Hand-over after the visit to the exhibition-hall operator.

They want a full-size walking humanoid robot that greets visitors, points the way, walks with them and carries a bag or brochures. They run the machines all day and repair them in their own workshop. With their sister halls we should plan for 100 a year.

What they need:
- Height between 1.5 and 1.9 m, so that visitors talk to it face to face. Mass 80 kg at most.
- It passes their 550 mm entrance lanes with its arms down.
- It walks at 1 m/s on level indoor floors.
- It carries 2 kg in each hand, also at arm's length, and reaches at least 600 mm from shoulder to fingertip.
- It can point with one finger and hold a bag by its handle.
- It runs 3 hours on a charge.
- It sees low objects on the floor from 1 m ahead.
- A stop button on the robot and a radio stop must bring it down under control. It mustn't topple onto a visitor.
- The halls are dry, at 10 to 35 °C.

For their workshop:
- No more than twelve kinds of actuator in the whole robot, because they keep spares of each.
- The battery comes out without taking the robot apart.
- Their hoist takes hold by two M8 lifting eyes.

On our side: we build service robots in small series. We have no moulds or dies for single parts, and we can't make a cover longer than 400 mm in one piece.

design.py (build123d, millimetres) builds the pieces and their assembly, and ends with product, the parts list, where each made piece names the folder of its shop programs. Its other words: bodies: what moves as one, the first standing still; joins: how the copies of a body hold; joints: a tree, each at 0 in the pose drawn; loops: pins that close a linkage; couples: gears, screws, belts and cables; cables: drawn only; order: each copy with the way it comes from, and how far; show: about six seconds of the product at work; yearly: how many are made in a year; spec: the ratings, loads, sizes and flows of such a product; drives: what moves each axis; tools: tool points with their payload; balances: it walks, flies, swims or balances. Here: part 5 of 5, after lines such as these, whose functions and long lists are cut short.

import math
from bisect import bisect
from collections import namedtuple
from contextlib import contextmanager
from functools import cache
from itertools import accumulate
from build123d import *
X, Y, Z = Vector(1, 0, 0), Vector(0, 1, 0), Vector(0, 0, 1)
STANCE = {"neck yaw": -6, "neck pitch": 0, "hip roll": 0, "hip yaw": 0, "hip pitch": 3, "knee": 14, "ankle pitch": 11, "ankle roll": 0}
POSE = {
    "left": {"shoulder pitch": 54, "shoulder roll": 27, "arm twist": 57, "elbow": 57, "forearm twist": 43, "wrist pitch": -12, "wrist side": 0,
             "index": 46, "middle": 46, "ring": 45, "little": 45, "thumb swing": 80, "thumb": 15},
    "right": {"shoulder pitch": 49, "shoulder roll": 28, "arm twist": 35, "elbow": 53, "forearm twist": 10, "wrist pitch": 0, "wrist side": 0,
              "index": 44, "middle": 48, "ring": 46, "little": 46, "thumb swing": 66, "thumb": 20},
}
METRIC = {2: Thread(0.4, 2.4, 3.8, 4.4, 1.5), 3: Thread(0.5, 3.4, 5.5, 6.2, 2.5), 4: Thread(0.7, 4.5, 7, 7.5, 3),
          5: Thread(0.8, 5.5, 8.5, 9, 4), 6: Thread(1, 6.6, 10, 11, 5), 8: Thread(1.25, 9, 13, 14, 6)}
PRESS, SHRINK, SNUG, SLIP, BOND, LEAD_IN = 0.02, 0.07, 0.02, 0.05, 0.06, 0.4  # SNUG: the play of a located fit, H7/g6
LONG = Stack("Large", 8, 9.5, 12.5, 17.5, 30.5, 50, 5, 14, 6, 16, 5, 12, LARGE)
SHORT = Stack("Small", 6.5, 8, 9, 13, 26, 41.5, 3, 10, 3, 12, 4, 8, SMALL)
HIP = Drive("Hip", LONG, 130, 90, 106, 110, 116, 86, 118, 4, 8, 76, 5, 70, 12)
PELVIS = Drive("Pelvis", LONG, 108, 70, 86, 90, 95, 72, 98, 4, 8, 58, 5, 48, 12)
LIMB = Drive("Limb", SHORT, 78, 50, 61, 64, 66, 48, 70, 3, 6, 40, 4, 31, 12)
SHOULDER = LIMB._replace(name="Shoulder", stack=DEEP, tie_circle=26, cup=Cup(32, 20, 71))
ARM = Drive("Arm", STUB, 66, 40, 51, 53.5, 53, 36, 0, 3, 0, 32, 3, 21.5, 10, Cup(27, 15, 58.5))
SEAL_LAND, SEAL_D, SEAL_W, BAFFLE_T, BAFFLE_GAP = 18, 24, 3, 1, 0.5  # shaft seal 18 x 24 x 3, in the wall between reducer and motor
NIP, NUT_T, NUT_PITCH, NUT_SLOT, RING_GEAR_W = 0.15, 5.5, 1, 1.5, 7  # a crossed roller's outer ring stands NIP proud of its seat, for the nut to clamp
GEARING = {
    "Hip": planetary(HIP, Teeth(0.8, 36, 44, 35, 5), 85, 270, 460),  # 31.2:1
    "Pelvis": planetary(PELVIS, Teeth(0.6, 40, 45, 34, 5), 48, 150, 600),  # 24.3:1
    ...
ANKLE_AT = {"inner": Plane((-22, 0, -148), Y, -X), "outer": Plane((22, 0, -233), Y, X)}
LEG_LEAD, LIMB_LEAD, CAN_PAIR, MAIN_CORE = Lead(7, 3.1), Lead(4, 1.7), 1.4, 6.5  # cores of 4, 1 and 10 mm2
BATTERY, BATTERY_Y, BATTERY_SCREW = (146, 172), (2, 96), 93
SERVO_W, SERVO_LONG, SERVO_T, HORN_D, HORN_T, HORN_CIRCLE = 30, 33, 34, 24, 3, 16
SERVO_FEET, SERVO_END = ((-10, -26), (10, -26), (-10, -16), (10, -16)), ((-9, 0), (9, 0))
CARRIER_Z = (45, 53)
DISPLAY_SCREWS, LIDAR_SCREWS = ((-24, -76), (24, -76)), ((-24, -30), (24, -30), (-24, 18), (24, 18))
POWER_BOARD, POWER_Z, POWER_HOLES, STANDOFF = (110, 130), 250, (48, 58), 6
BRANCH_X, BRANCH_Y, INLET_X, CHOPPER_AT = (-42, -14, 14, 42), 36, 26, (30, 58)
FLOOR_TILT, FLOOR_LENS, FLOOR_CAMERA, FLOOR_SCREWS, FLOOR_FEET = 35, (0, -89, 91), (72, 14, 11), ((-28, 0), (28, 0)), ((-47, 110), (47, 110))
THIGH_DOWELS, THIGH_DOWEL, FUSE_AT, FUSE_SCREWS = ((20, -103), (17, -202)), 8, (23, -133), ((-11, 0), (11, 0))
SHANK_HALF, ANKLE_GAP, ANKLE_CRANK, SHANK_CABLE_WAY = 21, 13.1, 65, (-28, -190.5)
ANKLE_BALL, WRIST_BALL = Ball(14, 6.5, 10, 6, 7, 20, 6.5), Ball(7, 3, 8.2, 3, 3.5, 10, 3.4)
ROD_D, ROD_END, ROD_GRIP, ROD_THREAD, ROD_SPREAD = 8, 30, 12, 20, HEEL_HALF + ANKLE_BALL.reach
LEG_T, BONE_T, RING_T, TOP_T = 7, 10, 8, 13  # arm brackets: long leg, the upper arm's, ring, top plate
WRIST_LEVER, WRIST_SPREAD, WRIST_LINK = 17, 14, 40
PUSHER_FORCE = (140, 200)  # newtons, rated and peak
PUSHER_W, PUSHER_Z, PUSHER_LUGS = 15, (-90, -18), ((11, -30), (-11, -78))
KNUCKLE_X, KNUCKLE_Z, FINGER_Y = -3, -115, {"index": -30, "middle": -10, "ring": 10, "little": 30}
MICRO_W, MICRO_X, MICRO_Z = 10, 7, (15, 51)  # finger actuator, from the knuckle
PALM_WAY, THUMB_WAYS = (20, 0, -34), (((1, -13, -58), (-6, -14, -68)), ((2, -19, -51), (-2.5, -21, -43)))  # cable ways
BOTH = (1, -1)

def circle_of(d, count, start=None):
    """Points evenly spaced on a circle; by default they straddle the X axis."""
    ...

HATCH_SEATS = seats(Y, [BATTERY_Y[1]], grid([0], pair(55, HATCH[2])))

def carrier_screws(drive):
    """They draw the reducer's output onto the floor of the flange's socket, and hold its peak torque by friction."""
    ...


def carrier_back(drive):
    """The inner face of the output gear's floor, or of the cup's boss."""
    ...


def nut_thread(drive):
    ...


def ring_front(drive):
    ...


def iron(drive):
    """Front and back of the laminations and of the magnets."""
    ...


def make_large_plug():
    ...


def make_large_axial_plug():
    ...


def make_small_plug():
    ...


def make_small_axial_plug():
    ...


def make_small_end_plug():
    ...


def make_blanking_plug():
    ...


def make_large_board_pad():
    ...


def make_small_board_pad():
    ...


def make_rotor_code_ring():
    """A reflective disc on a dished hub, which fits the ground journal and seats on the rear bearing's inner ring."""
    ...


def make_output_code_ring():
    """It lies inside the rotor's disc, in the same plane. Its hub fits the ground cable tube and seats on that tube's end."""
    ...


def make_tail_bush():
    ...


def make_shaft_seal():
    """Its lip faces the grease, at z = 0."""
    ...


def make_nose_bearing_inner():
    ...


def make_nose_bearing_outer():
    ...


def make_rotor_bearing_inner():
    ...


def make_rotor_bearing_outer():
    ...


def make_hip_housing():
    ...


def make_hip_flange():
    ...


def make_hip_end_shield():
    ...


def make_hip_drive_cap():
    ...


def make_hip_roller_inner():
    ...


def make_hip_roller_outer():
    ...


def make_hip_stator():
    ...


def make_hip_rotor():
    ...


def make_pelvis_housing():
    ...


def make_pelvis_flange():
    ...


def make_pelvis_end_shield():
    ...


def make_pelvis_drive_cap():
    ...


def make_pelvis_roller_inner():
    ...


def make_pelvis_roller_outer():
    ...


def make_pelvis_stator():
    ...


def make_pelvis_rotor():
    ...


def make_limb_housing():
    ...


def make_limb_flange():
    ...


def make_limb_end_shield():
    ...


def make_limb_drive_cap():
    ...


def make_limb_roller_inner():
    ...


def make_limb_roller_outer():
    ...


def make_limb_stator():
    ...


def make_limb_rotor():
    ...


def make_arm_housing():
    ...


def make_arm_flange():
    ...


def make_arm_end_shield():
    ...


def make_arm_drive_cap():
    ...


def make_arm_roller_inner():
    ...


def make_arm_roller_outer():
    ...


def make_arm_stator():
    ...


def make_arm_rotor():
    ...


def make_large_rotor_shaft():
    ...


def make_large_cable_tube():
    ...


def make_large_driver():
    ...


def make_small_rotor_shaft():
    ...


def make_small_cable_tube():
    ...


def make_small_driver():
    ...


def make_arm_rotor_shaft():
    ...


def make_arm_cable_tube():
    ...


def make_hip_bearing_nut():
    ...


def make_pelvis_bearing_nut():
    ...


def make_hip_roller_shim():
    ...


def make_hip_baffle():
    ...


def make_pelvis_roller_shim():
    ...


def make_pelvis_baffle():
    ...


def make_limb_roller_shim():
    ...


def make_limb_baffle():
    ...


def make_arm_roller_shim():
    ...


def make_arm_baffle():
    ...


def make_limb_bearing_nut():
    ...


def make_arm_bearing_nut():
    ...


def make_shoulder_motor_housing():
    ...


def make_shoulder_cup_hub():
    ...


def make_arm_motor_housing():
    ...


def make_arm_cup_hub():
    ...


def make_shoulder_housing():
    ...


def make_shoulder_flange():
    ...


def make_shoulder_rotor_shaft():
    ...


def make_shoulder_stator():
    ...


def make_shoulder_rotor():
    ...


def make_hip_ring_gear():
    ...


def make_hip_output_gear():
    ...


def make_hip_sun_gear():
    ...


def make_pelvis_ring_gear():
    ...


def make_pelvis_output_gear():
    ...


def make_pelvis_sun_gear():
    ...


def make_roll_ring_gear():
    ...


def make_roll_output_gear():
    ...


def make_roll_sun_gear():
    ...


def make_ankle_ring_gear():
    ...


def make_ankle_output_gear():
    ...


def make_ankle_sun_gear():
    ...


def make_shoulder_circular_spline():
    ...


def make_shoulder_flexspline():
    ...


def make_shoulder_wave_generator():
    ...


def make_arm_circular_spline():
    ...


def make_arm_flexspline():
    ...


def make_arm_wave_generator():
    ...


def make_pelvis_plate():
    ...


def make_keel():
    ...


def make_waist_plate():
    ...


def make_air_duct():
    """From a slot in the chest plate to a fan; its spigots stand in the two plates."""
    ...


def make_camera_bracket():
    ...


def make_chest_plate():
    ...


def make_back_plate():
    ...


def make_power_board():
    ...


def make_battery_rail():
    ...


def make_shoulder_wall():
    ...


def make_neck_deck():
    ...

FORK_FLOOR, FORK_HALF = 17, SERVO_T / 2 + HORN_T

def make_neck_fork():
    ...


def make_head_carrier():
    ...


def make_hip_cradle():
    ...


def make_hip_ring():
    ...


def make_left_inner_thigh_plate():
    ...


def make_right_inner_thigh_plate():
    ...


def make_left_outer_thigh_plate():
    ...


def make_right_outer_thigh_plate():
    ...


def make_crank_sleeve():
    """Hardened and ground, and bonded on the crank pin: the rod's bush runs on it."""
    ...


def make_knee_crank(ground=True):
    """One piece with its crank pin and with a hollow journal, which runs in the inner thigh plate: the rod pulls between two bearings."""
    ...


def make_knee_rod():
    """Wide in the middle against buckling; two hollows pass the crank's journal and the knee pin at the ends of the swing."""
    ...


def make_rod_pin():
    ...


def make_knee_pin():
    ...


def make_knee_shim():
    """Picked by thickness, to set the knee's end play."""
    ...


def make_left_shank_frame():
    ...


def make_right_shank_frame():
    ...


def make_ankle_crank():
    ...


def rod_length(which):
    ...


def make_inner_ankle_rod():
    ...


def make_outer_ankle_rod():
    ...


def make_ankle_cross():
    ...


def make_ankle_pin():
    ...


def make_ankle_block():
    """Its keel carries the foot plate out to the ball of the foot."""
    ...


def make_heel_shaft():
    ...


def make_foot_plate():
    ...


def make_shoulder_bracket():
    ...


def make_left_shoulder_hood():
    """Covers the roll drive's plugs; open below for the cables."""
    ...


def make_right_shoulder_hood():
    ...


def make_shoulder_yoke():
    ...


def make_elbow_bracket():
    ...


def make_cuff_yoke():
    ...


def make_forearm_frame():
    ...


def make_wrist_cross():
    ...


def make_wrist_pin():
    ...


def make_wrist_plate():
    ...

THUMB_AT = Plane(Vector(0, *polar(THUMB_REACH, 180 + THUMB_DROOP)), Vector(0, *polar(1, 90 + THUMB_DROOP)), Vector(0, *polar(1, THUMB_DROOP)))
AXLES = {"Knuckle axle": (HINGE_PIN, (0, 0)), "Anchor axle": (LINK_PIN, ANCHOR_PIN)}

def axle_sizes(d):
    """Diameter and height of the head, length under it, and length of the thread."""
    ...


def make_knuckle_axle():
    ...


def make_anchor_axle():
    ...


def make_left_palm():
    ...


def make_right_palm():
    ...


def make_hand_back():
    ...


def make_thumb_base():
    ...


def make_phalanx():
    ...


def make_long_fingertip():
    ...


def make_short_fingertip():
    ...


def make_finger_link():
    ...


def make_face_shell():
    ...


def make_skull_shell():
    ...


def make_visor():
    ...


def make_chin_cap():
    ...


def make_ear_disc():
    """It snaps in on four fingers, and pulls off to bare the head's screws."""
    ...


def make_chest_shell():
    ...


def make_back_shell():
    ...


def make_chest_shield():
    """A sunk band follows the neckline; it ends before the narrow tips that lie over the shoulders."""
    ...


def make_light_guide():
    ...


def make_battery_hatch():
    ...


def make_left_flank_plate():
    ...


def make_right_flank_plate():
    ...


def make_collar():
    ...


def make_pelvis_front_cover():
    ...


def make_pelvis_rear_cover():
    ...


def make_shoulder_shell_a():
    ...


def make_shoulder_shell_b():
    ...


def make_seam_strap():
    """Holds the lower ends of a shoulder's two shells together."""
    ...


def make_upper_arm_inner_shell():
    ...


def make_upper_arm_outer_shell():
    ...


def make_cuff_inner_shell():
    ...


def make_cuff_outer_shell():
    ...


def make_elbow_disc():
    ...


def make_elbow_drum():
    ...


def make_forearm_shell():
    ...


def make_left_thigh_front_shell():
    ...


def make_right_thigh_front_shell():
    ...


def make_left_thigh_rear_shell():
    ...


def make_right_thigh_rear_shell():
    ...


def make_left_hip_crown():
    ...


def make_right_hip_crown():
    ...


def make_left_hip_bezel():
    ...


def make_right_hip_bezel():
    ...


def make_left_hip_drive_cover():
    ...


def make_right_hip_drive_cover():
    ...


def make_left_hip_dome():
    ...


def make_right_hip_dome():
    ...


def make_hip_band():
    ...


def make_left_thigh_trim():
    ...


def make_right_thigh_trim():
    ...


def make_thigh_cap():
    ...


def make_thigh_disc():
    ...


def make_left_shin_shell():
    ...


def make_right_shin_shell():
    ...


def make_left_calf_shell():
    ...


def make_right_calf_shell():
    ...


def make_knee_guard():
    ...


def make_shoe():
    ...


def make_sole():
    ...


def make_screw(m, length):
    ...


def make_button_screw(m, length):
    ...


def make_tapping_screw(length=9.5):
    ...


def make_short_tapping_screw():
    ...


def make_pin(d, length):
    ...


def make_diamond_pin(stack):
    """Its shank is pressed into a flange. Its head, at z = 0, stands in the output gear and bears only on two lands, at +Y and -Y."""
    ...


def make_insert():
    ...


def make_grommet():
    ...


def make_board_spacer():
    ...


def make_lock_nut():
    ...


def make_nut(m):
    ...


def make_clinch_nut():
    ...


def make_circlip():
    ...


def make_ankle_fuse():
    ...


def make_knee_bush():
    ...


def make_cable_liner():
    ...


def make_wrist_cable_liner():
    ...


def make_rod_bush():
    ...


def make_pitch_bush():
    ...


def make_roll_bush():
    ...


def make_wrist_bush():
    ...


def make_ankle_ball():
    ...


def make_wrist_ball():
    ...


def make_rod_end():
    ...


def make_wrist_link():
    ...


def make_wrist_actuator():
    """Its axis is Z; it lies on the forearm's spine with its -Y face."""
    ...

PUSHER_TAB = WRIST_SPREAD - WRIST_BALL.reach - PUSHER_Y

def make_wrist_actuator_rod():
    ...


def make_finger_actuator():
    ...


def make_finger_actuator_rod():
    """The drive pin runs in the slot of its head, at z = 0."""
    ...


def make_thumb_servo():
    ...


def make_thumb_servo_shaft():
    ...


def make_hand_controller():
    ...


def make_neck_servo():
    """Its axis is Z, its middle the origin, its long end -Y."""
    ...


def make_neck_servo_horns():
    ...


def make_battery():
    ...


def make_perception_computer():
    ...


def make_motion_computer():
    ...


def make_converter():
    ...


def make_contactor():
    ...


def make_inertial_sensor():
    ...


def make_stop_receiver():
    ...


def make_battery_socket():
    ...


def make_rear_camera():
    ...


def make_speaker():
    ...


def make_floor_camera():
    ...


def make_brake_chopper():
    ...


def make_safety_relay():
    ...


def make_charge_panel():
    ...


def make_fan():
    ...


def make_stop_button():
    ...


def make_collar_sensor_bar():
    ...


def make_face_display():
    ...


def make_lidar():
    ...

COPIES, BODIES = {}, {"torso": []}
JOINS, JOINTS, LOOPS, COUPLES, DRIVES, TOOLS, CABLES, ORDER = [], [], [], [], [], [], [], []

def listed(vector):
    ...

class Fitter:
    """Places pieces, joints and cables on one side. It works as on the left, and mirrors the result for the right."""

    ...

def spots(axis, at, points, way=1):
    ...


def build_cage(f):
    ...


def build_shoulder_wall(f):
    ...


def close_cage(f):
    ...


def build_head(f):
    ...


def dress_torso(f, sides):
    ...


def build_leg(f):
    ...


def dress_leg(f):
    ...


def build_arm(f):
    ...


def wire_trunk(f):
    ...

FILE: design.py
def wire_leg(f):
    thick, thin = LEG_LEAD.d, LIMB_LEAD.d
    f.cable(thick, "torso", (BRANCH_X[3], -26, POWER_Z + BRANCH_Y, X - Z * 0.3), (62, -22, 258, -Z), (60, -22, 166, -Z), (58, 3, 141, Y), (52, 65, 136, Y),
            (50, 91, 110, -Z), (48, 91, 40, -Z), (39, 108, 13), (49, 131, 2), *f.lead("hip roll", 0))
    f.cable(thick, *f.lead("hip roll", 1), (125, 136, 46, Z), (122, 109, 74, -Y), (122, 78, 72), "hip cradle", (27, 38, 41), *f.lead("hip yaw", 0))
    # It hangs free in a bow between the dome and the pitch drive's plug; the bow straightens toward full hip yaw.
    f.cable(thick, *f.lead("hip yaw", 1), (-39, 0, 30.5, -X), (-64, 0, 5, -Z), (-66, 25, -24, Y - Z * 0.2), (-66, 50, -54, -Z),
            "hip ring", (-64, 22, -84, -Y - Z * 0.3), (-62.5, -23, -118, -Z), *f.lead("hip pitch", 0))
    f.cores(LEG_LEAD, Y, *f.lead("hip pitch", 1), *f.lead("knee crank", 0))
    y, z = FUSE_AT
    f.cores(LIMB_LEAD, Y, *f.lead("knee crank", 1), (70, y, -33), (64.5, y, -42), (59, y, -51), (58.2, y, -62, -Z), (52, y, -78), (30, y, z + 16, -Z), flat=True)
    f.cable(thin, "thigh", (30, y, z - 16, -Z), (28, 35, -178), (12, 37, -203), (-1, 29, -230), (-1, 12, -305),
            "shank", (-1, 23, 4), (4, 24, -28), (17, 21, -56), (29, 8, -88), *f.lead("inner ankle crank", 0))
    y, z = SHANK_CABLE_WAY
    f.cable(thin, *f.lead("inner ankle crank", 1), (34, y + 4, z + 11), (17, y, z, -X), (-17, y, z, -X), (-34, y + 4, z - 11), *f.lead("outer ankle crank", 0))


def wire_arm(f):
    d = LIMB_LEAD.d
    f.cable(d, "torso", (BRANCH_X[2], -26, POWER_Z + BRANCH_Y, Y), (16, -6, 300), (46, -2, 332), *f.lead("shoulder pitch", 0))
    f.cores(LIMB_LEAD, Z, *f.lead("shoulder pitch", 1), "shoulder drum", (-43, 11.5, 0, Y), (-34, 25, 4), *f.lead("shoulder roll", 0))
    # It leaves the roll drive toward the middle of that joint's range, and lies untied in an S inside the shoulder shell; the S rolls as the arm lifts.
    f.cable(d, *f.lead("shoulder roll", 1), (10, 31, -5), "shoulder", (-14, 38, -26), (-23, 38, -32), (-31, 36, -44), (-25, 29, -63), *f.lead("arm twist", 0))
    f.cores(LIMB_LEAD, Y, *f.lead("arm twist", 1), "upper arm", (0, 0, -18, -Z), (-24, 0, -46, (-0.7, 0, -0.7)), (-33.5, 5, -70), *f.lead("elbow", 0))
    f.cores(LIMB_LEAD, Y + Z, *f.lead("elbow", 1), "cuff", (36.5, 7, -8, Y - Z), (36, 20, -25), (30, 23, -38), (18, 20, -41), *f.lead("forearm twist", 0))
    side = WRIST_LEVER - PUSHER_W / 2
    f.cores(LIMB_LEAD, X, *f.lead("forearm twist", 1), "forearm", (0, 0, -TOP_T - 4, -Z), (-6, 5, -36), (-2, 13, -51), (side, 14, -55, X))
    f.cable(d, "forearm", (side, 14, -66, -X), (-14, 14, -66, -X), (-28, 0, -66, -Y), (-14, -14, -66, X), (side, -14, -66, X))
    f.cable(d, "forearm", (side, -15, -86, -X), (-8, -13, -102), (-22, -4, -140), "hand", (-17.8, 0, -14), (-16.4, 0, -21, PALM_WAY), (1.5, 0, -51.5, PALM_WAY))
    thumb = THUMB_AT.from_local_coords((MICRO_X + 1, 0, MICRO_Z[1]))
    for core in (-0.85, 0, 0.85):  # ground, 12 V and the serial bus to each servo
        for y in FINGER_Y.values():
            start = (3 + core, y, -61, -Z) if abs(y) < 22 else (3 + core, math.copysign(22, y), -56, Y * y)
            f.cable(0.8, "hand", start, (3 + core, y, KNUCKLE_Z + MICRO_Z[1], -Z))
        servo_way, thumb_way = ([(x, y + core, z) for x, y, z in way] for way in THUMB_WAYS)
        f.cable(0.8, "hand", *servo_way)
        f.cable(0.8, "hand", *thumb_way, "thumb base", (core, -6.5, 13.2, -Y), (core, -12.5, 9.5), (core, thumb.Y, thumb.Z))


TRUNK, SIDES = Fitter(), (Fitter("left"), Fitter("right"))
build_cage(TRUNK)
for fitter in SIDES:
    build_leg(fitter)
    build_shoulder_wall(fitter)
close_cage(TRUNK)
dress_torso(TRUNK, SIDES)
build_head(TRUNK)
wire_trunk(TRUNK)
for fitter in SIDES:
    dress_leg(fitter)
    build_arm(fitter)
    wire_leg(fitter)
    wire_arm(fitter)


# ================================================================ the list of pieces
GREY, CHAMPAGNE, YELLOW, BLACK = "#4d4b4a paint", "#c2b6ac paint", "#eeb000 paint", "#19191b paint"
DARK, BRIGHT = "black anodised", "aluminium"
AL6061, AL7075, STEEL, STAINLESS = "aluminium 6061-T6", "aluminium 7075-T6", "alloy steel 42CrMo4", "stainless steel 304"
PIECES = {}  # the 42CrMo4 is bought quenched and tempered, to a yield of 900
SIZES = (HIP, PELVIS, LIMB, ARM)


def made(material, finish, *names):
    for name in names:
        for piece in [name] if name[0].isupper() else [f"Left {name}", f"Right {name}"]:
            PIECES[piece] = {"folder": piece.lower().replace(" ", "_"), "material": material, "finish": finish}


def bought(what, finish, material=None, **grams):
    for name, mass in grams.items():
        PIECES[name.replace("_", " ")] = {"bought": what, "finish": finish, "material": material or "steel", "grams": mass}


def threads(piece, m, axis, points, start, end, male=False, pitch=None):
    ends = zip(spots(axis, start, points), spots(axis, end, points))
    PIECES[piece].setdefault("threads", []).extend({"male": male, "d": m, "pitch": pitch or METRIC[m].pitch, "from": listed(a.origin), "to": listed(b.origin)} for a, b in ends)


made("PA12", GREY, "Face shell", "Skull shell", "Ear disc", "Collar", "Chest shell", "Back shell", "Battery hatch", "thigh front shell", "thigh rear shell",
     "hip crown", "Thigh cap", "shin shell", "calf shell", "Knee guard")
made("PA12", CHAMPAGNE, "Shoulder shell A", "Shoulder shell B", "Upper arm inner shell", "Upper arm outer shell", "Cuff inner shell", "Cuff outer shell", "Forearm shell")
made("PA12", YELLOW, "Chest shield", "flank plate", "Elbow disc", "Elbow drum", "Shoe")
made("PA12", BLACK, "Pelvis front cover", "Pelvis rear cover", "hip drive cover", "hip dome", "Hip band", "Thigh disc", "shoulder hood", "Chin cap")
made("PA12", "#33302f paint", "hip bezel")
made("PA12", "#c8c8ca paint", "Hand back")
made("PA12", "#d9d4c8 paint", "thigh trim")
made("PA12", "white plastic", "Light guide")
made("PA12", "black plastic", "palm", "Thumb base", "Phalanx", "Long fingertip", "Short fingertip", "Air duct", "Camera bracket", "Seam strap")
made("silicone", "grey rubber", "Large board pad", "Small board pad")  # heat-conducting sheet on glass cloth
made("resin", "#0b0b10 plastic", "Visor")  # smoke-tinted: the display, camera and lidar work through it
made("rubber", "black rubber", "Sole")
made(AL7075, DARK, "Pelvis plate", "Keel", "Hip cradle", "Hip ring", "inner thigh plate", "outer thigh plate", "shank frame", "Ankle block",
     "Forearm frame", "Wrist plate", "Shoulder motor housing", "Arm motor housing", *(f"{d.name} housing" for d in (*SIZES, SHOULDER)))
made(AL7075, BRIGHT, "Ankle crank")
made(AL6061, DARK, "Neck fork", "Shoulder bracket", "Shoulder yoke", "Elbow bracket", "Cuff yoke", "Waist plate", "Shoulder wall",
     *(f"{d.name} {part}" for d in SIZES for part in ("drive cap", "end shield")))
made(AL6061, BRIGHT, "Chest plate", "Back plate", "Battery rail", "Neck deck", "Head carrier", "Foot plate", *(f"{d.name} baffle" for d in SIZES))
made(STEEL, "blackened steel", "Knee crank", "Crank sleeve", "Knee rod", "Knee pin", "Rod pin", "Ankle cross", "Ankle pin", "Heel shaft", "Wrist cross", "Wrist pin",
     "Large rotor shaft", "Small rotor shaft", "Shoulder rotor shaft", "Arm rotor shaft", "Shoulder cup hub", "Arm cup hub", "Shoulder flange",
     *(f"{d.name} {part}" for d in SIZES for part in ("flange", "bearing nut")))
made(STAINLESS, "stainless steel", *(f"{d.name} roller shim" for d in SIZES))
made(STAINLESS, "stainless steel", "Inner ankle rod", "Outer ankle rod", "Finger link", "Large cable tube", "Small cable tube", "Arm cable tube", *AXLES)
made("FR4", "green plastic", "Large driver", "Small driver", "Power board")

for d, roller, mass in ((HIP, "RA9008 UU", 60), (PELVIS, "RA7008 UU", 50), (LIMB, "CRBT505", 16), (ARM, "CRBT405", 13)):
    bought(f"sealed crossed roller bearing {roller}", "steel", **{f"{d.name}_roller_inner": mass, f"{d.name}_roller_outer": mass})
# Torque constants are in N m to an ampere of phase crest; at top speed each winding makes 45 V at most between two phases.
# The air gaps bear under 60 kPa of shear at peak and under 20 at the joints' rated torque, with planetary sets that pass 85% and strain wave sets 65%.
for d, torque, constant, masses in ((HIP, 10.5, 0.15, (620, 270)), (PELVIS, 7.3, 0.135, (390, 205)), (LIMB, 2.4, 0.11, (170, 80)),
                                    (SHOULDER, 1.8, 0.1, (140, 65)), (ARM, 0.9, 0.07, (95, 45))):
    bought(f"frameless brushless motor {d.stator} x {iron(d)[0] - iron(d)[1]:g} mm with thermistor, 48 V, {torque} N m peak, {constant} N m/A", "copper",
           **{f"{d.name}_stator": masses[0], f"{d.name}_rotor": masses[1]})
    PIECES[f"{d.name} rotor"]["finish"] = "steel"

for kind, masses in (("Hip", (115, 560, 25)), ("Pelvis", (95, 340, 15)), ("Roll", (105, 330, 10)), ("Ankle", (45, 135, 10))):
    g = GEARING[kind]
    bought(f"hollow 3K planetary reducer set {g.drive.ring} mm, case-hardened, {g.ratio:.1f}:1", "steel", **dict(zip((f"{kind}_ring_gear", f"{kind}_output_gear", f"{kind}_sun_gear"), masses)))
    threads(f"{kind} output gear", g.drive.stack.tie, Z, carrier_screws(g.drive), -g.drive.stack.socket, carrier_back(g.drive))
for kind, masses in (("Shoulder", (160, 15, 65)), ("Arm", (90, 11, 45))):  # the circular spline is ordered with a flange as wide as the housing
    g = GEARING[kind]
    bought(f"strain wave reducer set, short cup, size {g.size}, bolt flange {g.drive.d} mm, 100:1", "steel", **dict(zip((f"{kind}_circular_spline", f"{kind}_flexspline", f"{kind}_wave_generator"), masses)))
bought("sealed ball bearing 6802-2RS C3, 15 x 24 x 5", "steel", Rotor_bearing_inner=3, Rotor_bearing_outer=4)
bought("sealed ball bearing 6700-2RS, 10 x 15 x 4", "steel", Nose_bearing_inner=0.8, Nose_bearing_outer=1.1)
bought(f"radial shaft seal G {SEAL_LAND}x{SEAL_D}x{SEAL_W}", "black rubber", "rubber NBR", Shaft_seal=1)
for d, length, mass in ((6, 12, 2.6), (3, 12, 0.7)):
    bought(f"hardened dowel pin ISO 8734 {d} m6 x {length}", "steel", **{f"Dowel_{d}x{length}": mass})
for s, mass in ((LONG, 2.9), (SHORT, 0.5)):
    bought(f"hardened diamond locating pin {s.dowel} x {s.dowel_length}, shank m6, head {s.dowel - SNUG:g}", "steel", **{f"Diamond_pin_{s.dowel}x{s.dowel_length}": mass})
bought("reflective absolute encoder disc 30 mm on a hub, bore 15", "steel", "aluminium", Rotor_code_ring=2)
bought("reflective absolute encoder disc 19.4 mm on a hub, bore 10", "steel", "aluminium", Output_code_ring=0.6)
for piece, size, mass in (("Knee_bush", "flanged 15x17x9", 4), ("Rod_bush", "18x20x8", 4), ("Tail_bush", "10x12x4", 1),
                          ("Pitch_bush", "14x16x8", 3), ("Roll_bush", "8x10x10", 2), ("Wrist_bush", "8x10x4", 1)):
    bought(f"PTFE-lined plain bush ISO 3547 {size}", "bronze", "bronze", **{piece: mass})
bought("wide-angle rod end M8 with ball stud M6, class 10.9", "steel", Rod_end=18, Ankle_ball=14)
bought("ball link 40 mm with two ball studs M3, class 10.9", "steel", Wrist_link=4, Wrist_ball=2)
bought(f"linear servo actuator, lead screw and driver, 48 V 20 W, {PUSHER_FORCE[1]} N, stroke 40", "black plastic", "aluminium", Wrist_actuator=85, Wrist_actuator_rod=18)
bought("micro linear servo actuator, coreless motor, lead screw, position sensor and driver, three-wire serial bus, 12 V 3 W, 100 N, stroke 12", "black plastic", "aluminium", Finger_actuator=16, Finger_actuator_rod=2)
PIECES["Finger actuator rod"]["finish"] = PIECES["Wrist actuator rod"]["finish"] = "steel"
bought("micro worm gear servo with position sensor and driver, three-wire serial bus, 12 V 3 W, 0.8 N m", "black plastic", "aluminium", Thumb_servo=18, Thumb_servo_shaft=2)
bought("geared servo 100:1, 24 V 30 W, 6 N m", "black plastic", "aluminium", Neck_servo=130, Neck_servo_horns=20)
bought("hand controller, 48 V in, six three-wire servo ports (12 V and half-duplex serial bus), CAN FD with terminator", "green plastic", "FR4", Hand_controller=6)
bought("lithium-ion battery pack 13S3P 48 V 14.4 Ah, 700 Wh, in a flame-retardant case with brass inserts, protection board, thermistor and 80 A fuse", "black plastic", "PC-ABS V0", Battery=5000)
bought("perception computer module 12 V 60 W with heat sink and fan", DARK, "aluminium", Perception_computer=900)
bought("motion computer module 12 V 25 W with heat sink and fan, four terminated CAN FD ports", DARK, "aluminium", Motion_computer=520)
bought("DC-DC converter 48 V to 24 V, 12 V and 5 V, 300 W", BRIGHT, "aluminium", Converter=260)
bought("DC contactor 48 V 100 A with precharge, two-channel coil, a 10 A fused live outlet and a break contact with a 0.1 ohm 600 J braking resistor",
       "black plastic", "PBT-GF30", Contactor=340)
bought("inertial sensor module 5 V", DARK, "aluminium", Inertial_sensor=30)
bought("radio emergency stop receiver 48 V, two channels", "black plastic", "ABS", Stop_receiver=50)
bought("emergency stop button, two break contacts", "red plastic", "PA6", Stop_button=55)
bought("active speaker 12 V 5 W", "black plastic", "ABS", Speaker=110)
bought("fan 50 x 15, 12 V 2 W", "black plastic", "PBT-GF30", Fan=28)
bought("depth camera module 5 V 2 W, 87 x 58 degrees", "black plastic", "aluminium", Floor_camera=30)
bought("sensor bar 5 V 4 W: colour camera, two fisheye cameras, microphone array", "black plastic", "ABS", Collar_sensor_bar=70)
bought("face display 3.5 inch with depth camera, 12 V 4 W", "black plastic", "glass", Face_display=90)
bought("lidar 12 V 7 W", DARK, "aluminium", Lidar=265)  # it looks ahead through the visor; the three fisheye cameras see all round
bought("fisheye camera 5 V 1 W", "black plastic", "ABS", Rear_camera=25)
bought("floating blind-mate battery socket, 60 V 100 A, two poles, charge and data contacts", "black plastic", "PBT-GF30", Battery_socket=45)
bought("angled keyed latching plug 2+2, 60 V 40 A and CAN", "black plastic", "PA6", Large_plug=6)
bought("keyed latching plug 2+2 with cable sleeve, 60 V 40 A and CAN", "black plastic", "PA6", Large_axial_plug=8)
bought("angled keyed latching plug 2+2, 60 V 15 A and CAN", "black plastic", "PA6", Small_plug=3)
bought("keyed latching plug 2+2 with cable sleeve, 60 V 15 A and CAN", "black plastic", "PA6", Small_axial_plug=4)
bought("keyed latching plug 2+2 with 120 ohm CAN terminator", "black plastic", "PA6", Small_end_plug=2)
bought("rubber blanking plug 10", "black rubber", "rubber", Blanking_plug=0.4)
bought("in-line holder with mini blade fuse 15 A 58 V", "black plastic", "PA6", Ankle_fuse=12)
bought("brake chopper 57 V 30 A with resistor, 2 kJ a pulse", BRIGHT, "aluminium", Brake_chopper=170)
bought("safety relay 48 V, two channels, one instant contact and four of 6 A delayed by 3 s", "yellow plastic", "PA6", Safety_relay=70)
bought("panel with keyed charge socket 54.6 V 10 A and power button", "black plastic", "PBT-GF30", Charge_panel=35)
bought("circlip DIN 471 16 x 1", "blackened steel", "spring steel", Circlip=0.7)
PIECES["Circlip"]["flexible"] = True
bought("cable grommet 20 x 4", "black rubber", "rubber", Grommet=2)
bought("rubber cable sleeve 8 x 10 x 4", "black rubber", "rubber", Cable_liner=0.2)
bought("rubber cable sleeve 5.4 x 6.4 x 4", "black rubber", "rubber", Wrist_cable_liner=0.1)
bought("shim ring DIN 988 15 x 21, 1.9 thick", "steel", Knee_shim=2.5)
bought("spacer sleeve 3.2 x 6 x 6", "brass", "brass", Board_spacer=1)
for name, standard in (("Lock nut", "ISO4035 M8"), ("Clinch nut", "CLINCH M4"), ("Insert", "INSERT M4x6"), ("Tapping screw", "TAPPING 2.9x9.5"),
                       ("Short tapping screw", "TAPPING 2.9x6.5")):
    PIECES[name] = {"bought": standard}
for name in COPIES:
    kind, _, size = name.rpartition(" ")
    if standard := {"Screw": "ISO4762", "Button screw": "ISO7380", "Pin": "ISO2338", "Nut": "ISO4032"}.get(kind):
        PIECES[name] = {"bought": f"{standard} {size}"}

for d in (*SIZES, SHOULDER):
    threads(f"{d.name} housing", nut_thread(d), Z, [(0, 0)], ring_front(d), -d.stack.gear - 1.5, pitch=NUT_PITCH)
for d in SIZES:
    threads(f"{d.name} bearing nut", nut_thread(d), Z, [(0, 0)], -d.stack.gear - 1.7, -d.stack.gear - NUT_T, True, NUT_PITCH)
for name, (d, _) in AXLES.items():
    tip, length = axle_sizes(d)[2:]
    threads(name, d, Z, [(0, 0)], tip, tip - length, True)
threads("Floor camera", 3, Z, FLOOR_SCREWS, -FLOOR_CAMERA[2], 7 - FLOOR_CAMERA[2])
threads("Rod end", ROD_D, X, [(0, 0)], ROD_END, 15.5)
for piece, b in (("Ankle ball", ANKLE_BALL), ("Wrist ball", WRIST_BALL)):
    threads(piece, b.m, Z, [(0, 0)], -b.reach, -b.reach - b.thread, True)
for which in ANKLE_AT:
    for side in BOTH:
        threads(f"{which.capitalize()} ankle rod", ROD_D, Z, [(0, 0)], side * rod_length(which) / 2, side * (rod_length(which) / 2 - ROD_THREAD), True)
threads("Wrist actuator rod", WRIST_BALL.m, Y, [(0, 0)], PUSHER_TAB, PUSHER_TAB - 5)
threads("Neck servo", 3, Z, SERVO_FEET, -SERVO_T / 2, 8 - SERVO_T / 2)
threads("Neck servo", 3, Y, [(v, u) for u, v in SERVO_END], -SERVO_LONG, 8 - SERVO_LONG)
for side in BOTH:
    threads("Neck servo horns", 3, Z, circle_of(HORN_CIRCLE, 4), side * FORK_HALF, side * SERVO_T / 2)
threads("Battery", 3, Y, [(s.origin.X, s.origin.Z) for s in HATCH_SEATS], BATTERY_Y[1], BATTERY_Y[1] - 8)
for piece, points in (("Face display", DISPLAY_SCREWS), ("Lidar", LIDAR_SCREWS)):
    threads(piece, 3, Z, points, CARRIER_Z[1], CARRIER_Z[1] + 8)


def move(seconds, **limbs):
    names = {"neck": ("neck yaw", "neck pitch"), "arm": ("shoulder pitch", "shoulder roll", "arm twist", "elbow", "forearm twist"),
             "leg": ("hip roll", "hip yaw", "hip pitch", "knee", "ankle pitch", "ankle roll"), "hand": ("wrist pitch", "wrist side", "thumb swing", "thumb", *FINGER_Y)}
    values = {}
    for limb, angles in limbs.items():
        hand, _, part = limb.rpartition("_")
        values |= {f"{hand} {joint}".strip(): angle - (STANCE | POSE.get(hand, {}))[joint] for joint, angle in zip(names[part], angles)}
    return {"move": values, "seconds": seconds}


OPEN, STAND, STEP = (-20, -12, 10, 0, 0, 0, 0, 0), (0, 0, 3, 14, 11, 0), (5, 10, 48, 80, 25, 6)
AHEAD, BEHIND, AT_EASE = (30, 17, 0, 60, 0), (-25, 17, 0, 30, 0), (5, 17, 0, 20, 0)
SHOW = [
    move(1.2, neck=(-25, -8), right_arm=(70, 70, -20, 85, 80), left_arm=AT_EASE),
    move(0.4, right_hand=OPEN, left_hand=(0, 12, 10)),
    move(0.5, neck=(-25, 10), right_arm=(70, 70, -20, 45, 80)),
    move(0.9, neck=(0, 0), right_arm=AHEAD, left_arm=BEHIND),
    move(0.35, left_leg=STEP),
    move(0.35, left_leg=STAND),
    move(0.5, right_arm=BEHIND, left_arm=AHEAD),
    move(0.35, right_leg=STEP),
    move(0.35, right_leg=STAND),
    move(1.2, neck=(35, 0), left_arm=(55, 50, -15, 25, 40), right_arm=AT_EASE),
]


def copies(piece, shape):
    return [place * shape for place in COPIES[piece]]


if __name__ == "__main__":
    assembly = Compound(children=[
        *copies("Pelvis plate", make_pelvis_plate()),  # Pelvis plate
        *copies("Keel", make_keel()),  # Keel
        *copies("Screw M6x20", make_screw(6, 20)),  # Screw M6x20
        *copies("Inertial sensor", make_inertial_sensor()),  # Inertial sensor
        *copies("Screw M3x6", make_screw(3, 6)),  # Screw M3x6
        *copies("Waist plate", make_waist_plate()),  # Waist plate
        *copies("Screw M5x20", make_screw(5, 20)),  # Screw M5x20
        *copies("Back plate", make_back_plate()),  # Back plate
        *copies("Grommet", make_grommet()),  # Grommet
        *copies("Clinch nut", make_clinch_nut()),  # Clinch nut
        *copies("Screw M5x12", make_screw(5, 12)),  # Screw M5x12
        *copies("Contactor", make_contactor()),  # Contactor
        *copies("Converter", make_converter()),  # Converter
        *copies("Fan", make_fan()),  # Fan
        *copies("Stop button", make_stop_button()),  # Stop button
        *copies("Screw M3x5", make_screw(3, 5)),  # Screw M3x5
        *copies("Stop receiver", make_stop_receiver()),  # Stop receiver
        *copies("Rear camera", make_rear_camera()),  # Rear camera
        *copies("Charge panel", make_charge_panel()),  # Charge panel
        *copies("Air duct", make_air_duct()),  # Air duct
        *copies("Pelvis housing", make_pelvis_housing()),  # Pelvis housing
        *copies("Pelvis roller inner", make_pelvis_roller_inner()),  # Pelvis roller inner
        *copies("Pelvis roller outer", make_pelvis_roller_outer()),  # Pelvis roller outer
        *copies("Pelvis bearing nut", make_pelvis_bearing_nut()),  # Pelvis bearing nut
        *copies("Pelvis flange", make_pelvis_flange()),  # Pelvis flange
        *copies("Large cable tube", make_large_cable_tube()),  # Large cable tube
        *copies("Diamond pin 6x16", make_diamond_pin(LONG)),  # Diamond pin 6x16
        *copies("Pelvis roller shim", make_pelvis_roller_shim()),  # Pelvis roller shim
        *copies("Roll ring gear", make_roll_ring_gear()),  # Roll ring gear
        *copies("Roll output gear", make_roll_output_gear()),  # Roll output gear
        *copies("Rotor bearing inner", make_rotor_bearing_inner()),  # Rotor bearing inner
        *copies("Rotor bearing outer", make_rotor_bearing_outer()),  # Rotor bearing outer
        *copies("Pin 5x12", make_pin(5, 12)),  # Pin 5x12
        *copies("Screw M5x14", make_screw(5, 14)),  # Screw M5x14
        *copies("Large rotor shaft", make_large_rotor_shaft()),  # Large rotor shaft
        *copies("Tail bush", make_tail_bush()),  # Tail bush
        *copies("Roll sun gear", make_roll_sun_gear()),  # Roll sun gear
        *copies("Pelvis baffle", make_pelvis_baffle()),  # Pelvis baffle
        *copies("Shaft seal", make_shaft_seal()),  # Shaft seal
        *copies("Pelvis rotor", make_pelvis_rotor()),  # Pelvis rotor
        *copies("Pelvis stator", make_pelvis_stator()),  # Pelvis stator
        *copies("Pin 2.5x8", make_pin(2.5, 8)),  # Pin 2.5x8
        *copies("Pelvis end shield", make_pelvis_end_shield()),  # Pelvis end shield
        *copies("Rotor code ring", make_rotor_code_ring()),  # Rotor code ring
        *copies("Output code ring", make_output_code_ring()),  # Output code ring
        *copies("Large board pad", make_large_board_pad()),  # Large board pad
        *copies("Large driver", make_large_driver()),  # Large driver
        *copies("Screw M2x6", make_screw(2, 6)),  # Screw M2x6
        *copies("Pelvis drive cap", make_pelvis_drive_cap()),  # Pelvis drive cap
        *copies("Button screw M3x10", make_button_screw(3, 10)),  # Button screw M3x10
        *copies("Screw M4x10", make_screw(4, 10)),  # Screw M4x10
        *copies("Large plug", make_large_plug()),  # Large plug
        *copies("Blanking plug", make_blanking_plug()),  # Blanking plug
        *copies("Hip cradle", make_hip_cradle()),  # Hip cradle
        *copies("Pelvis ring gear", make_pelvis_ring_gear()),  # Pelvis ring gear
        *copies("Pelvis output gear", make_pelvis_output_gear()),  # Pelvis output gear
        *copies("Pelvis sun gear", make_pelvis_sun_gear()),  # Pelvis sun gear
        *copies("Left hip dome", make_left_hip_dome()),  # Left hip dome
        *copies("Screw M3x12", make_screw(3, 12)),  # Screw M3x12
        *copies("Hip ring", make_hip_ring()),  # Hip ring
        *copies("Screw M5x18", make_screw(5, 18)),  # Screw M5x18
        *copies("Hip housing", make_hip_housing()),  # Hip housing
        *copies("Hip roller inner", make_hip_roller_inner()),  # Hip roller inner
        *copies("Hip roller outer", make_hip_roller_outer()),  # Hip roller outer
        *copies("Hip bearing nut", make_hip_bearing_nut()),  # Hip bearing nut
        *copies("Hip flange", make_hip_flange()),  # Hip flange
        *copies("Hip roller shim", make_hip_roller_shim()),  # Hip roller shim
        *copies("Hip ring gear", make_hip_ring_gear()),  # Hip ring gear
        *copies("Hip output gear", make_hip_output_gear()),  # Hip output gear
        *copies("Hip sun gear", make_hip_sun_gear()),  # Hip sun gear
        *copies("Hip baffle", make_hip_baffle()),  # Hip baffle
        *copies("Hip rotor", make_hip_rotor()),  # Hip rotor
        *copies("Hip stator", make_hip_stator()),  # Hip stator
        *copies("Hip end shield", make_hip_end_shield()),  # Hip end shield
        *copies("Hip drive cap", make_hip_drive_cap()),  # Hip drive cap
        *copies("Dowel 6x12", make_pin(6, 12)),  # Dowel 6x12
        *copies("Large axial plug", make_large_axial_plug()),  # Large axial plug
        *copies("Hip band", make_hip_band()),  # Hip band
        *copies("Left inner thigh plate", make_left_inner_thigh_plate()),  # Left inner thigh plate
        *copies("Knee bush", make_knee_bush()),  # Knee bush
        *copies("Rod bush", make_rod_bush()),  # Rod bush
        *copies("Pin 8x24", make_pin(8, 24)),  # Pin 8x24
        *copies("Left outer thigh plate", make_left_outer_thigh_plate()),  # Left outer thigh plate
        *copies("Knee crank", make_knee_crank()),  # Knee crank
        *copies("Crank sleeve", make_crank_sleeve()),  # Crank sleeve
        *copies("Cable liner", make_cable_liner()),  # Cable liner
        *copies("Left shank frame", make_left_shank_frame()),  # Left shank frame
        *copies("Knee pin", make_knee_pin()),  # Knee pin
        *copies("Knee shim", make_knee_shim()),  # Knee shim
        *copies("Pitch bush", make_pitch_bush()),  # Pitch bush
        *copies("Ankle cross", make_ankle_cross()),  # Ankle cross
        *copies("Ankle pin", make_ankle_pin()),  # Ankle pin
        *copies("Ankle block", make_ankle_block()),  # Ankle block
        *copies("Roll bush", make_roll_bush()),  # Roll bush
        *copies("Heel shaft", make_heel_shaft()),  # Heel shaft
        *copies("Pin 8x55", make_pin(8, 55)),  # Pin 8x55
        *copies("Shoe", make_shoe()),  # Shoe
        *copies("Foot plate", make_foot_plate()),  # Foot plate
        *copies("Sole", make_sole()),  # Sole
        *copies("Screw M5x16", make_screw(5, 16)),  # Screw M5x16
        *copies("Limb housing", make_limb_housing()),  # Limb housing
        *copies("Limb roller inner", make_limb_roller_inner()),  # Limb roller inner
        *copies("Limb roller outer", make_limb_roller_outer()),  # Limb roller outer
        *copies("Limb bearing nut", make_limb_bearing_nut()),  # Limb bearing nut
        *copies("Limb flange", make_limb_flange()),  # Limb flange
        *copies("Small cable tube", make_small_cable_tube()),  # Small cable tube
        *copies("Diamond pin 3x12", make_diamond_pin(SHORT)),  # Diamond pin 3x12
        *copies("Dowel 3x12", make_pin(3, 12)),  # Dowel 3x12
        *copies("Limb roller shim", make_limb_roller_shim()),  # Limb roller shim
        *copies("Ankle ring gear", make_ankle_ring_gear()),  # Ankle ring gear
        *copies("Ankle output gear", make_ankle_output_gear()),  # Ankle output gear
        *copies("Pin 4x8", make_pin(4, 8)),  # Pin 4x8
        *copies("Screw M3x10", make_screw(3, 10)),  # Screw M3x10
        *copies("Small rotor shaft", make_small_rotor_shaft()),  # Small rotor shaft
        *copies("Ankle sun gear", make_ankle_sun_gear()),  # Ankle sun gear
        *copies("Limb baffle", make_limb_baffle()),  # Limb baffle
        *copies("Limb rotor", make_limb_rotor()),  # Limb rotor
        *copies("Limb stator", make_limb_stator()),  # Limb stator
        *copies("Limb end shield", make_limb_end_shield()),  # Limb end shield
        *copies("Small board pad", make_small_board_pad()),  # Small board pad
        *copies("Small driver", make_small_driver()),  # Small driver
        *copies("Limb drive cap", make_limb_drive_cap()),  # Limb drive cap
        *copies("Screw M3x8", make_screw(3, 8)),  # Screw M3x8
        *copies("Small plug", make_small_plug()),  # Small plug
        *copies("Ankle crank", make_ankle_crank()),  # Ankle crank
        *copies("Small end plug", make_small_end_plug()),  # Small end plug
        *copies("Knee rod", make_knee_rod()),  # Knee rod
        *copies("Rod pin", make_rod_pin()),  # Rod pin
        *copies("Circlip", make_circlip()),  # Circlip
        *copies("Screw M6x25", make_screw(6, 25)),  # Screw M6x25
        *copies("Ankle fuse", make_ankle_fuse()),  # Ankle fuse
        *copies("Battery rail", make_battery_rail()),  # Battery rail
        *copies("Shoulder wall", make_shoulder_wall()),  # Shoulder wall
        *copies("Shoulder housing", make_shoulder_housing()),  # Shoulder housing
        *copies("Shoulder flange", make_shoulder_flange()),  # Shoulder flange
        *copies("Shoulder cup hub", make_shoulder_cup_hub()),  # Shoulder cup hub
        *copies("Shoulder circular spline", make_shoulder_circular_spline()),  # Shoulder circular spline
        *copies("Shoulder flexspline", make_shoulder_flexspline()),  # Shoulder flexspline
        *copies("Screw M3x14", make_screw(3, 14)),  # Screw M3x14
        *copies("Shoulder motor housing", make_shoulder_motor_housing()),  # Shoulder motor housing
        *copies("Screw M3x20", make_screw(3, 20)),  # Screw M3x20
        *copies("Shoulder rotor shaft", make_shoulder_rotor_shaft()),  # Shoulder rotor shaft
        *copies("Shoulder wave generator", make_shoulder_wave_generator()),  # Shoulder wave generator
        *copies("Nose bearing inner", make_nose_bearing_inner()),  # Nose bearing inner
        *copies("Nose bearing outer", make_nose_bearing_outer()),  # Nose bearing outer
        *copies("Shoulder rotor", make_shoulder_rotor()),  # Shoulder rotor
        *copies("Shoulder stator", make_shoulder_stator()),  # Shoulder stator
        *copies("Small axial plug", make_small_axial_plug()),  # Small axial plug
        *copies("Right hip dome", make_right_hip_dome()),  # Right hip dome
        *copies("Right inner thigh plate", make_right_inner_thigh_plate()),  # Right inner thigh plate
        *copies("Right outer thigh plate", make_right_outer_thigh_plate()),  # Right outer thigh plate
        *copies("Right shank frame", make_right_shank_frame()),  # Right shank frame
        *copies("Neck deck", make_neck_deck()),  # Neck deck
        *copies("Neck servo", make_neck_servo()),  # Neck servo
        *copies("Neck servo horns", make_neck_servo_horns()),  # Neck servo horns
        *copies("Screw M3x16", make_screw(3, 16)),  # Screw M3x16
        *copies("Screw M4x12", make_screw(4, 12)),  # Screw M4x12
        *copies("Chest plate", make_chest_plate()),  # Chest plate
        *copies("Board spacer", make_board_spacer()),  # Board spacer
        *copies("Power board", make_power_board()),  # Power board
        *copies("Perception computer", make_perception_computer()),  # Perception computer
        *copies("Motion computer", make_motion_computer()),  # Motion computer
        *copies("Speaker", make_speaker()),  # Speaker
        *copies("Battery socket", make_battery_socket()),  # Battery socket
        *copies("Brake chopper", make_brake_chopper()),  # Brake chopper
        *copies("Safety relay", make_safety_relay()),  # Safety relay
        *copies("Camera bracket", make_camera_bracket()),  # Camera bracket
        *copies("Floor camera", make_floor_camera()),  # Floor camera
        *copies("Collar sensor bar", make_collar_sensor_bar()),  # Collar sensor bar
        *copies("Screw M3x18", make_screw(3, 18)),  # Screw M3x18
        *copies("Battery", make_battery()),  # Battery
        *copies("Pelvis front cover", make_pelvis_front_cover()),  # Pelvis front cover
        *copies("Pelvis rear cover", make_pelvis_rear_cover()),  # Pelvis rear cover
        *copies("Chest shell", make_chest_shell()),  # Chest shell
        *copies("Back shell", make_back_shell()),  # Back shell
        *copies("Battery hatch", make_battery_hatch()),  # Battery hatch
        *copies("Collar", make_collar()),  # Collar
        *copies("Light guide", make_light_guide()),  # Light guide
        *copies("Chest shield", make_chest_shield()),  # Chest shield
        *copies("Left flank plate", make_left_flank_plate()),  # Left flank plate
        *copies("Right flank plate", make_right_flank_plate()),  # Right flank plate
        *copies("Neck fork", make_neck_fork()),  # Neck fork
        *copies("Head carrier", make_head_carrier()),  # Head carrier
        *copies("Face display", make_face_display()),  # Face display
        *copies("Lidar", make_lidar()),  # Lidar
        *copies("Face shell", make_face_shell()),  # Face shell
        *copies("Skull shell", make_skull_shell()),  # Skull shell
        *copies("Visor", make_visor()),  # Visor
        *copies("Chin cap", make_chin_cap()),  # Chin cap
        *copies("Ear disc", make_ear_disc()),  # Ear disc
        *copies("Left thigh front shell", make_left_thigh_front_shell()),  # Left thigh front shell
        *copies("Left thigh rear shell", make_left_thigh_rear_shell()),  # Left thigh rear shell
        *copies("Left hip crown", make_left_hip_crown()),  # Left hip crown
        *copies("Thigh cap", make_thigh_cap()),  # Thigh cap
        *copies("Left hip bezel", make_left_hip_bezel()),  # Left hip bezel
        *copies("Tapping screw", make_tapping_screw()),  # Tapping screw
        *copies("Left thigh trim", make_left_thigh_trim()),  # Left thigh trim
        *copies("Left hip drive cover", make_left_hip_drive_cover()),  # Left hip drive cover
        *copies("Thigh disc", make_thigh_disc()),  # Thigh disc
        *copies("Left shin shell", make_left_shin_shell()),  # Left shin shell
        *copies("Left calf shell", make_left_calf_shell()),  # Left calf shell
        *copies("Knee guard", make_knee_guard()),  # Knee guard
        *copies("Inner ankle rod", make_inner_ankle_rod()),  # Inner ankle rod
        *copies("Lock nut", make_lock_nut()),  # Lock nut
        *copies("Rod end", make_rod_end()),  # Rod end
        *copies("Ankle ball", make_ankle_ball()),  # Ankle ball
        *copies("Outer ankle rod", make_outer_ankle_rod()),  # Outer ankle rod
        *copies("Shoulder bracket", make_shoulder_bracket()),  # Shoulder bracket
        *copies("Screw M4x16", make_screw(4, 16)),  # Screw M4x16
        *copies("Left shoulder hood", make_left_shoulder_hood()),  # Left shoulder hood
        *copies("Shoulder yoke", make_shoulder_yoke()),  # Shoulder yoke
        *copies("Arm housing", make_arm_housing()),  # Arm housing
        *copies("Arm roller inner", make_arm_roller_inner()),  # Arm roller inner
        *copies("Arm roller outer", make_arm_roller_outer()),  # Arm roller outer
        *copies("Arm bearing nut", make_arm_bearing_nut()),  # Arm bearing nut
        *copies("Arm flange", make_arm_flange()),  # Arm flange
        *copies("Arm cable tube", make_arm_cable_tube()),  # Arm cable tube
        *copies("Arm roller shim", make_arm_roller_shim()),  # Arm roller shim
        *copies("Arm cup hub", make_arm_cup_hub()),  # Arm cup hub
        *copies("Arm circular spline", make_arm_circular_spline()),  # Arm circular spline
        *copies("Arm flexspline", make_arm_flexspline()),  # Arm flexspline
        *copies("Arm motor housing", make_arm_motor_housing()),  # Arm motor housing
        *copies("Arm rotor shaft", make_arm_rotor_shaft()),  # Arm rotor shaft
        *copies("Arm wave generator", make_arm_wave_generator()),  # Arm wave generator
        *copies("Arm baffle", make_arm_baffle()),  # Arm baffle
        *copies("Arm rotor", make_arm_rotor()),  # Arm rotor
        *copies("Arm stator", make_arm_stator()),  # Arm stator
        *copies("Arm end shield", make_arm_end_shield()),  # Arm end shield
        *copies("Arm drive cap", make_arm_drive_cap()),  # Arm drive cap
        *copies("Screw M4x14", make_screw(4, 14)),  # Screw M4x14
        *copies("Elbow bracket", make_elbow_bracket()),  # Elbow bracket
        *copies("Elbow drum", make_elbow_drum()),  # Elbow drum
        *copies("Cuff yoke", make_cuff_yoke()),  # Cuff yoke

        *copies("Forearm frame", make_forearm_frame()),  # Forearm frame
        *copies("Wrist bush", make_wrist_bush()),  # Wrist bush
        *copies("Wrist cross", make_wrist_cross()),  # Wrist cross
        *copies("Wrist pin", make_wrist_pin()),  # Wrist pin
        *copies("Left palm", make_left_palm()),  # Left palm
        *copies("Insert", make_insert()),  # Insert
        *copies("Long fingertip", make_long_fingertip()),  # Long fingertip
        *copies("Finger link", make_finger_link()),  # Finger link
        *copies("Pin 2x8", make_pin(2, 8)),  # Pin 2x8
        *copies("Phalanx", make_phalanx()),  # Phalanx
        *copies("Pin 3x16", make_pin(3, 16)),  # Pin 3x16
        *copies("Pin 2x14", make_pin(2, 14)),  # Pin 2x14
        *copies("Short fingertip", make_short_fingertip()),  # Short fingertip
        *copies("Knuckle axle", make_knuckle_axle()),  # Knuckle axle
        *copies("Nut M3", make_nut(3)),  # Nut M3
        *copies("Anchor axle", make_anchor_axle()),  # Anchor axle
        *copies("Nut M2", make_nut(2)),  # Nut M2
        *copies("Finger actuator", make_finger_actuator()),  # Finger actuator
        *copies("Finger actuator rod", make_finger_actuator_rod()),  # Finger actuator rod
        *copies("Hand controller", make_hand_controller()),  # Hand controller
        *copies("Hand back", make_hand_back()),  # Hand back
        *copies("Thumb base", make_thumb_base()),  # Thumb base
        *copies("Thumb servo", make_thumb_servo()),  # Thumb servo
        *copies("Thumb servo shaft", make_thumb_servo_shaft()),  # Thumb servo shaft
        *copies("Wrist plate", make_wrist_plate()),  # Wrist plate
        *copies("Wrist cable liner", make_wrist_cable_liner()),  # Wrist cable liner
        *copies("Pin 4x24", make_pin(4, 24)),  # Pin 4x24
        *copies("Wrist actuator", make_wrist_actuator()),  # Wrist actuator
        *copies("Wrist actuator rod", make_wrist_actuator_rod()),  # Wrist actuator rod
        *copies("Wrist link", make_wrist_link()),  # Wrist link
        *copies("Wrist ball", make_wrist_ball()),  # Wrist ball
        *copies("Shoulder shell B", make_shoulder_shell_b()),  # Shoulder shell B
        *copies("Seam strap", make_seam_strap()),  # Seam strap
        *copies("Short tapping screw", make_short_tapping_screw()),  # Short tapping screw
        *copies("Shoulder shell A", make_shoulder_shell_a()),  # Shoulder shell A
        *copies("Upper arm outer shell", make_upper_arm_outer_shell()),  # Upper arm outer shell
        *copies("Cuff outer shell", make_cuff_outer_shell()),  # Cuff outer shell
        *copies("Elbow disc", make_elbow_disc()),  # Elbow disc
        *copies("Forearm shell", make_forearm_shell()),  # Forearm shell
        *copies("Upper arm inner shell", make_upper_arm_inner_shell()),  # Upper arm inner shell
        *copies("Cuff inner shell", make_cuff_inner_shell()),  # Cuff inner shell
        *copies("Right thigh front shell", make_right_thigh_front_shell()),  # Right thigh front shell
        *copies("Right thigh rear shell", make_right_thigh_rear_shell()),  # Right thigh rear shell
        *copies("Right hip crown", make_right_hip_crown()),  # Right hip crown
        *copies("Right hip bezel", make_right_hip_bezel()),  # Right hip bezel
        *copies("Right thigh trim", make_right_thigh_trim()),  # Right thigh trim
        *copies("Right hip drive cover", make_right_hip_drive_cover()),  # Right hip drive cover
        *copies("Right shin shell", make_right_shin_shell()),  # Right shin shell
        *copies("Right calf shell", make_right_calf_shell()),  # Right calf shell
        *copies("Right shoulder hood", make_right_shoulder_hood()),  # Right shoulder hood
        *copies("Right palm", make_right_palm()),  # Right palm
    ])

product = {
    "name": "HECBOT service humanoid", "yearly": 100, "balances": True,
    # Ball studs, nuts and all metric screws but those of the battery and its hatch go in with medium thread locker, which no join names
    # Ranges are each drive's own; the controller keeps the links apart. An arm meets the chest just inside hanging straight,
    # and a leg swings inward by more than 12 only ahead of or behind the other.
    # Drives: ankle roll, wrists and fingers are rated with their levers square; at the ends they give about a third less
    "pieces": PIECES, "bodies": BODIES, "joins": JOINS, "joints": JOINTS, "loops": LOOPS, "couples": COUPLES, "drives": DRIVES, "tools": TOOLS,
    # Rail 48 V, battery (13S, 700 Wh, own protection and 80 A fuse), 60 A peak: two cores of 10 mm2 from its socket to the contactor box,
    #   whose live outlet (10 A fuse) feeds the converter, the stop receiver and the safety relay. The pack stays in the robot: it is charged (7 A)
    #   and switched on at the panel in the small of the back. Two screws in steel nuts free it for a swap.
    # Rail 48 V, switched: contactor (100 A, with precharge) by two cores of 10 mm2 to the power board, and on by four branches, each with a CAN FD line
    #   and a blade fuse (legs 40 A on 4 mm2, arms 15 A on 1 mm2) that is reached through the battery's bay. The motion computer holds their sum to the pack's 60 A.
    #   Each leg: hip roll, hip yaw, hip pitch, knee (large driver, phase crest 22 A rated and 70 A for 2 s), then a 15 A fuse on the thigh and 1 mm2 to the
    #   inner and outer ankle (small driver, 8 A and 22 A), chained from socket to socket in this order; the last socket takes the bus's terminator.
    #   Each arm: shoulder pitch, shoulder roll, arm twist, elbow, forearm twist (small driver), two wrist actuators (own drivers, 0.5 A),
    #   hand controller, which ends the bus and has three cores to each of five finger actuators and the thumb servo: ground, 12 V at 0.25 A,
    #   and a half-duplex serial line that takes the set point out and brings position and current back.
    #   A lead is threaded through a cable tube with its far contacts crimped but bare; they then click into their plug's shell.
    #   Each motor's leads pass the end shield to its driver's J3 to J5, its thermistor's to J6; both encoders are optical chips on that driver.
    #   The brake chopper (30 A fuse) takes what the drives give back above 57 V, with or without the battery.
    # Rail 24 V, converter, 3 A: through two delayed contacts of the safety relay, in series, to both neck servos (own drivers). The perception computer gives them data only.
    # Rail 12 V, converter, 10 A: motion and perception computer, and through them speaker, lidar and face display; two fans on a lead of their own.
    # Rail 5 V, the computers' USB ports, 2 A: inertial sensor (motion computer), floor camera, rear camera and collar sensor bar (perception computer).
    # Stop, category 1: the button's two break contacts and the radio receiver's lie in series at the safety relay. Its instant contact makes the motion computer
    #   crouch; 3 s later its delayed contacts drop the contactor, which cuts all four branches, and cut the neck's 24 V.
    #   No joint has a brake. Once dropped, or without supply, the contactor's break contact lays 0.1 ohm across the switched rail: the motors brake into it
    #   through their bridges' body diodes, and the knees sink onto their stops at about 90 degrees a second.
    # Cooling air enters by the open underside of the pelvis, where the speaker's sound leaves, rises through the computers' fins, and goes by two ducts
    #   and the fans out of the back. Cables are tied to the frames; the ties aren't drawn
    "cables": CABLES, "order": ORDER, "show": SHOW,
    "spec": {"grams": 69000, "volts": 48, "watts": 230, "run_hours": 3},
}
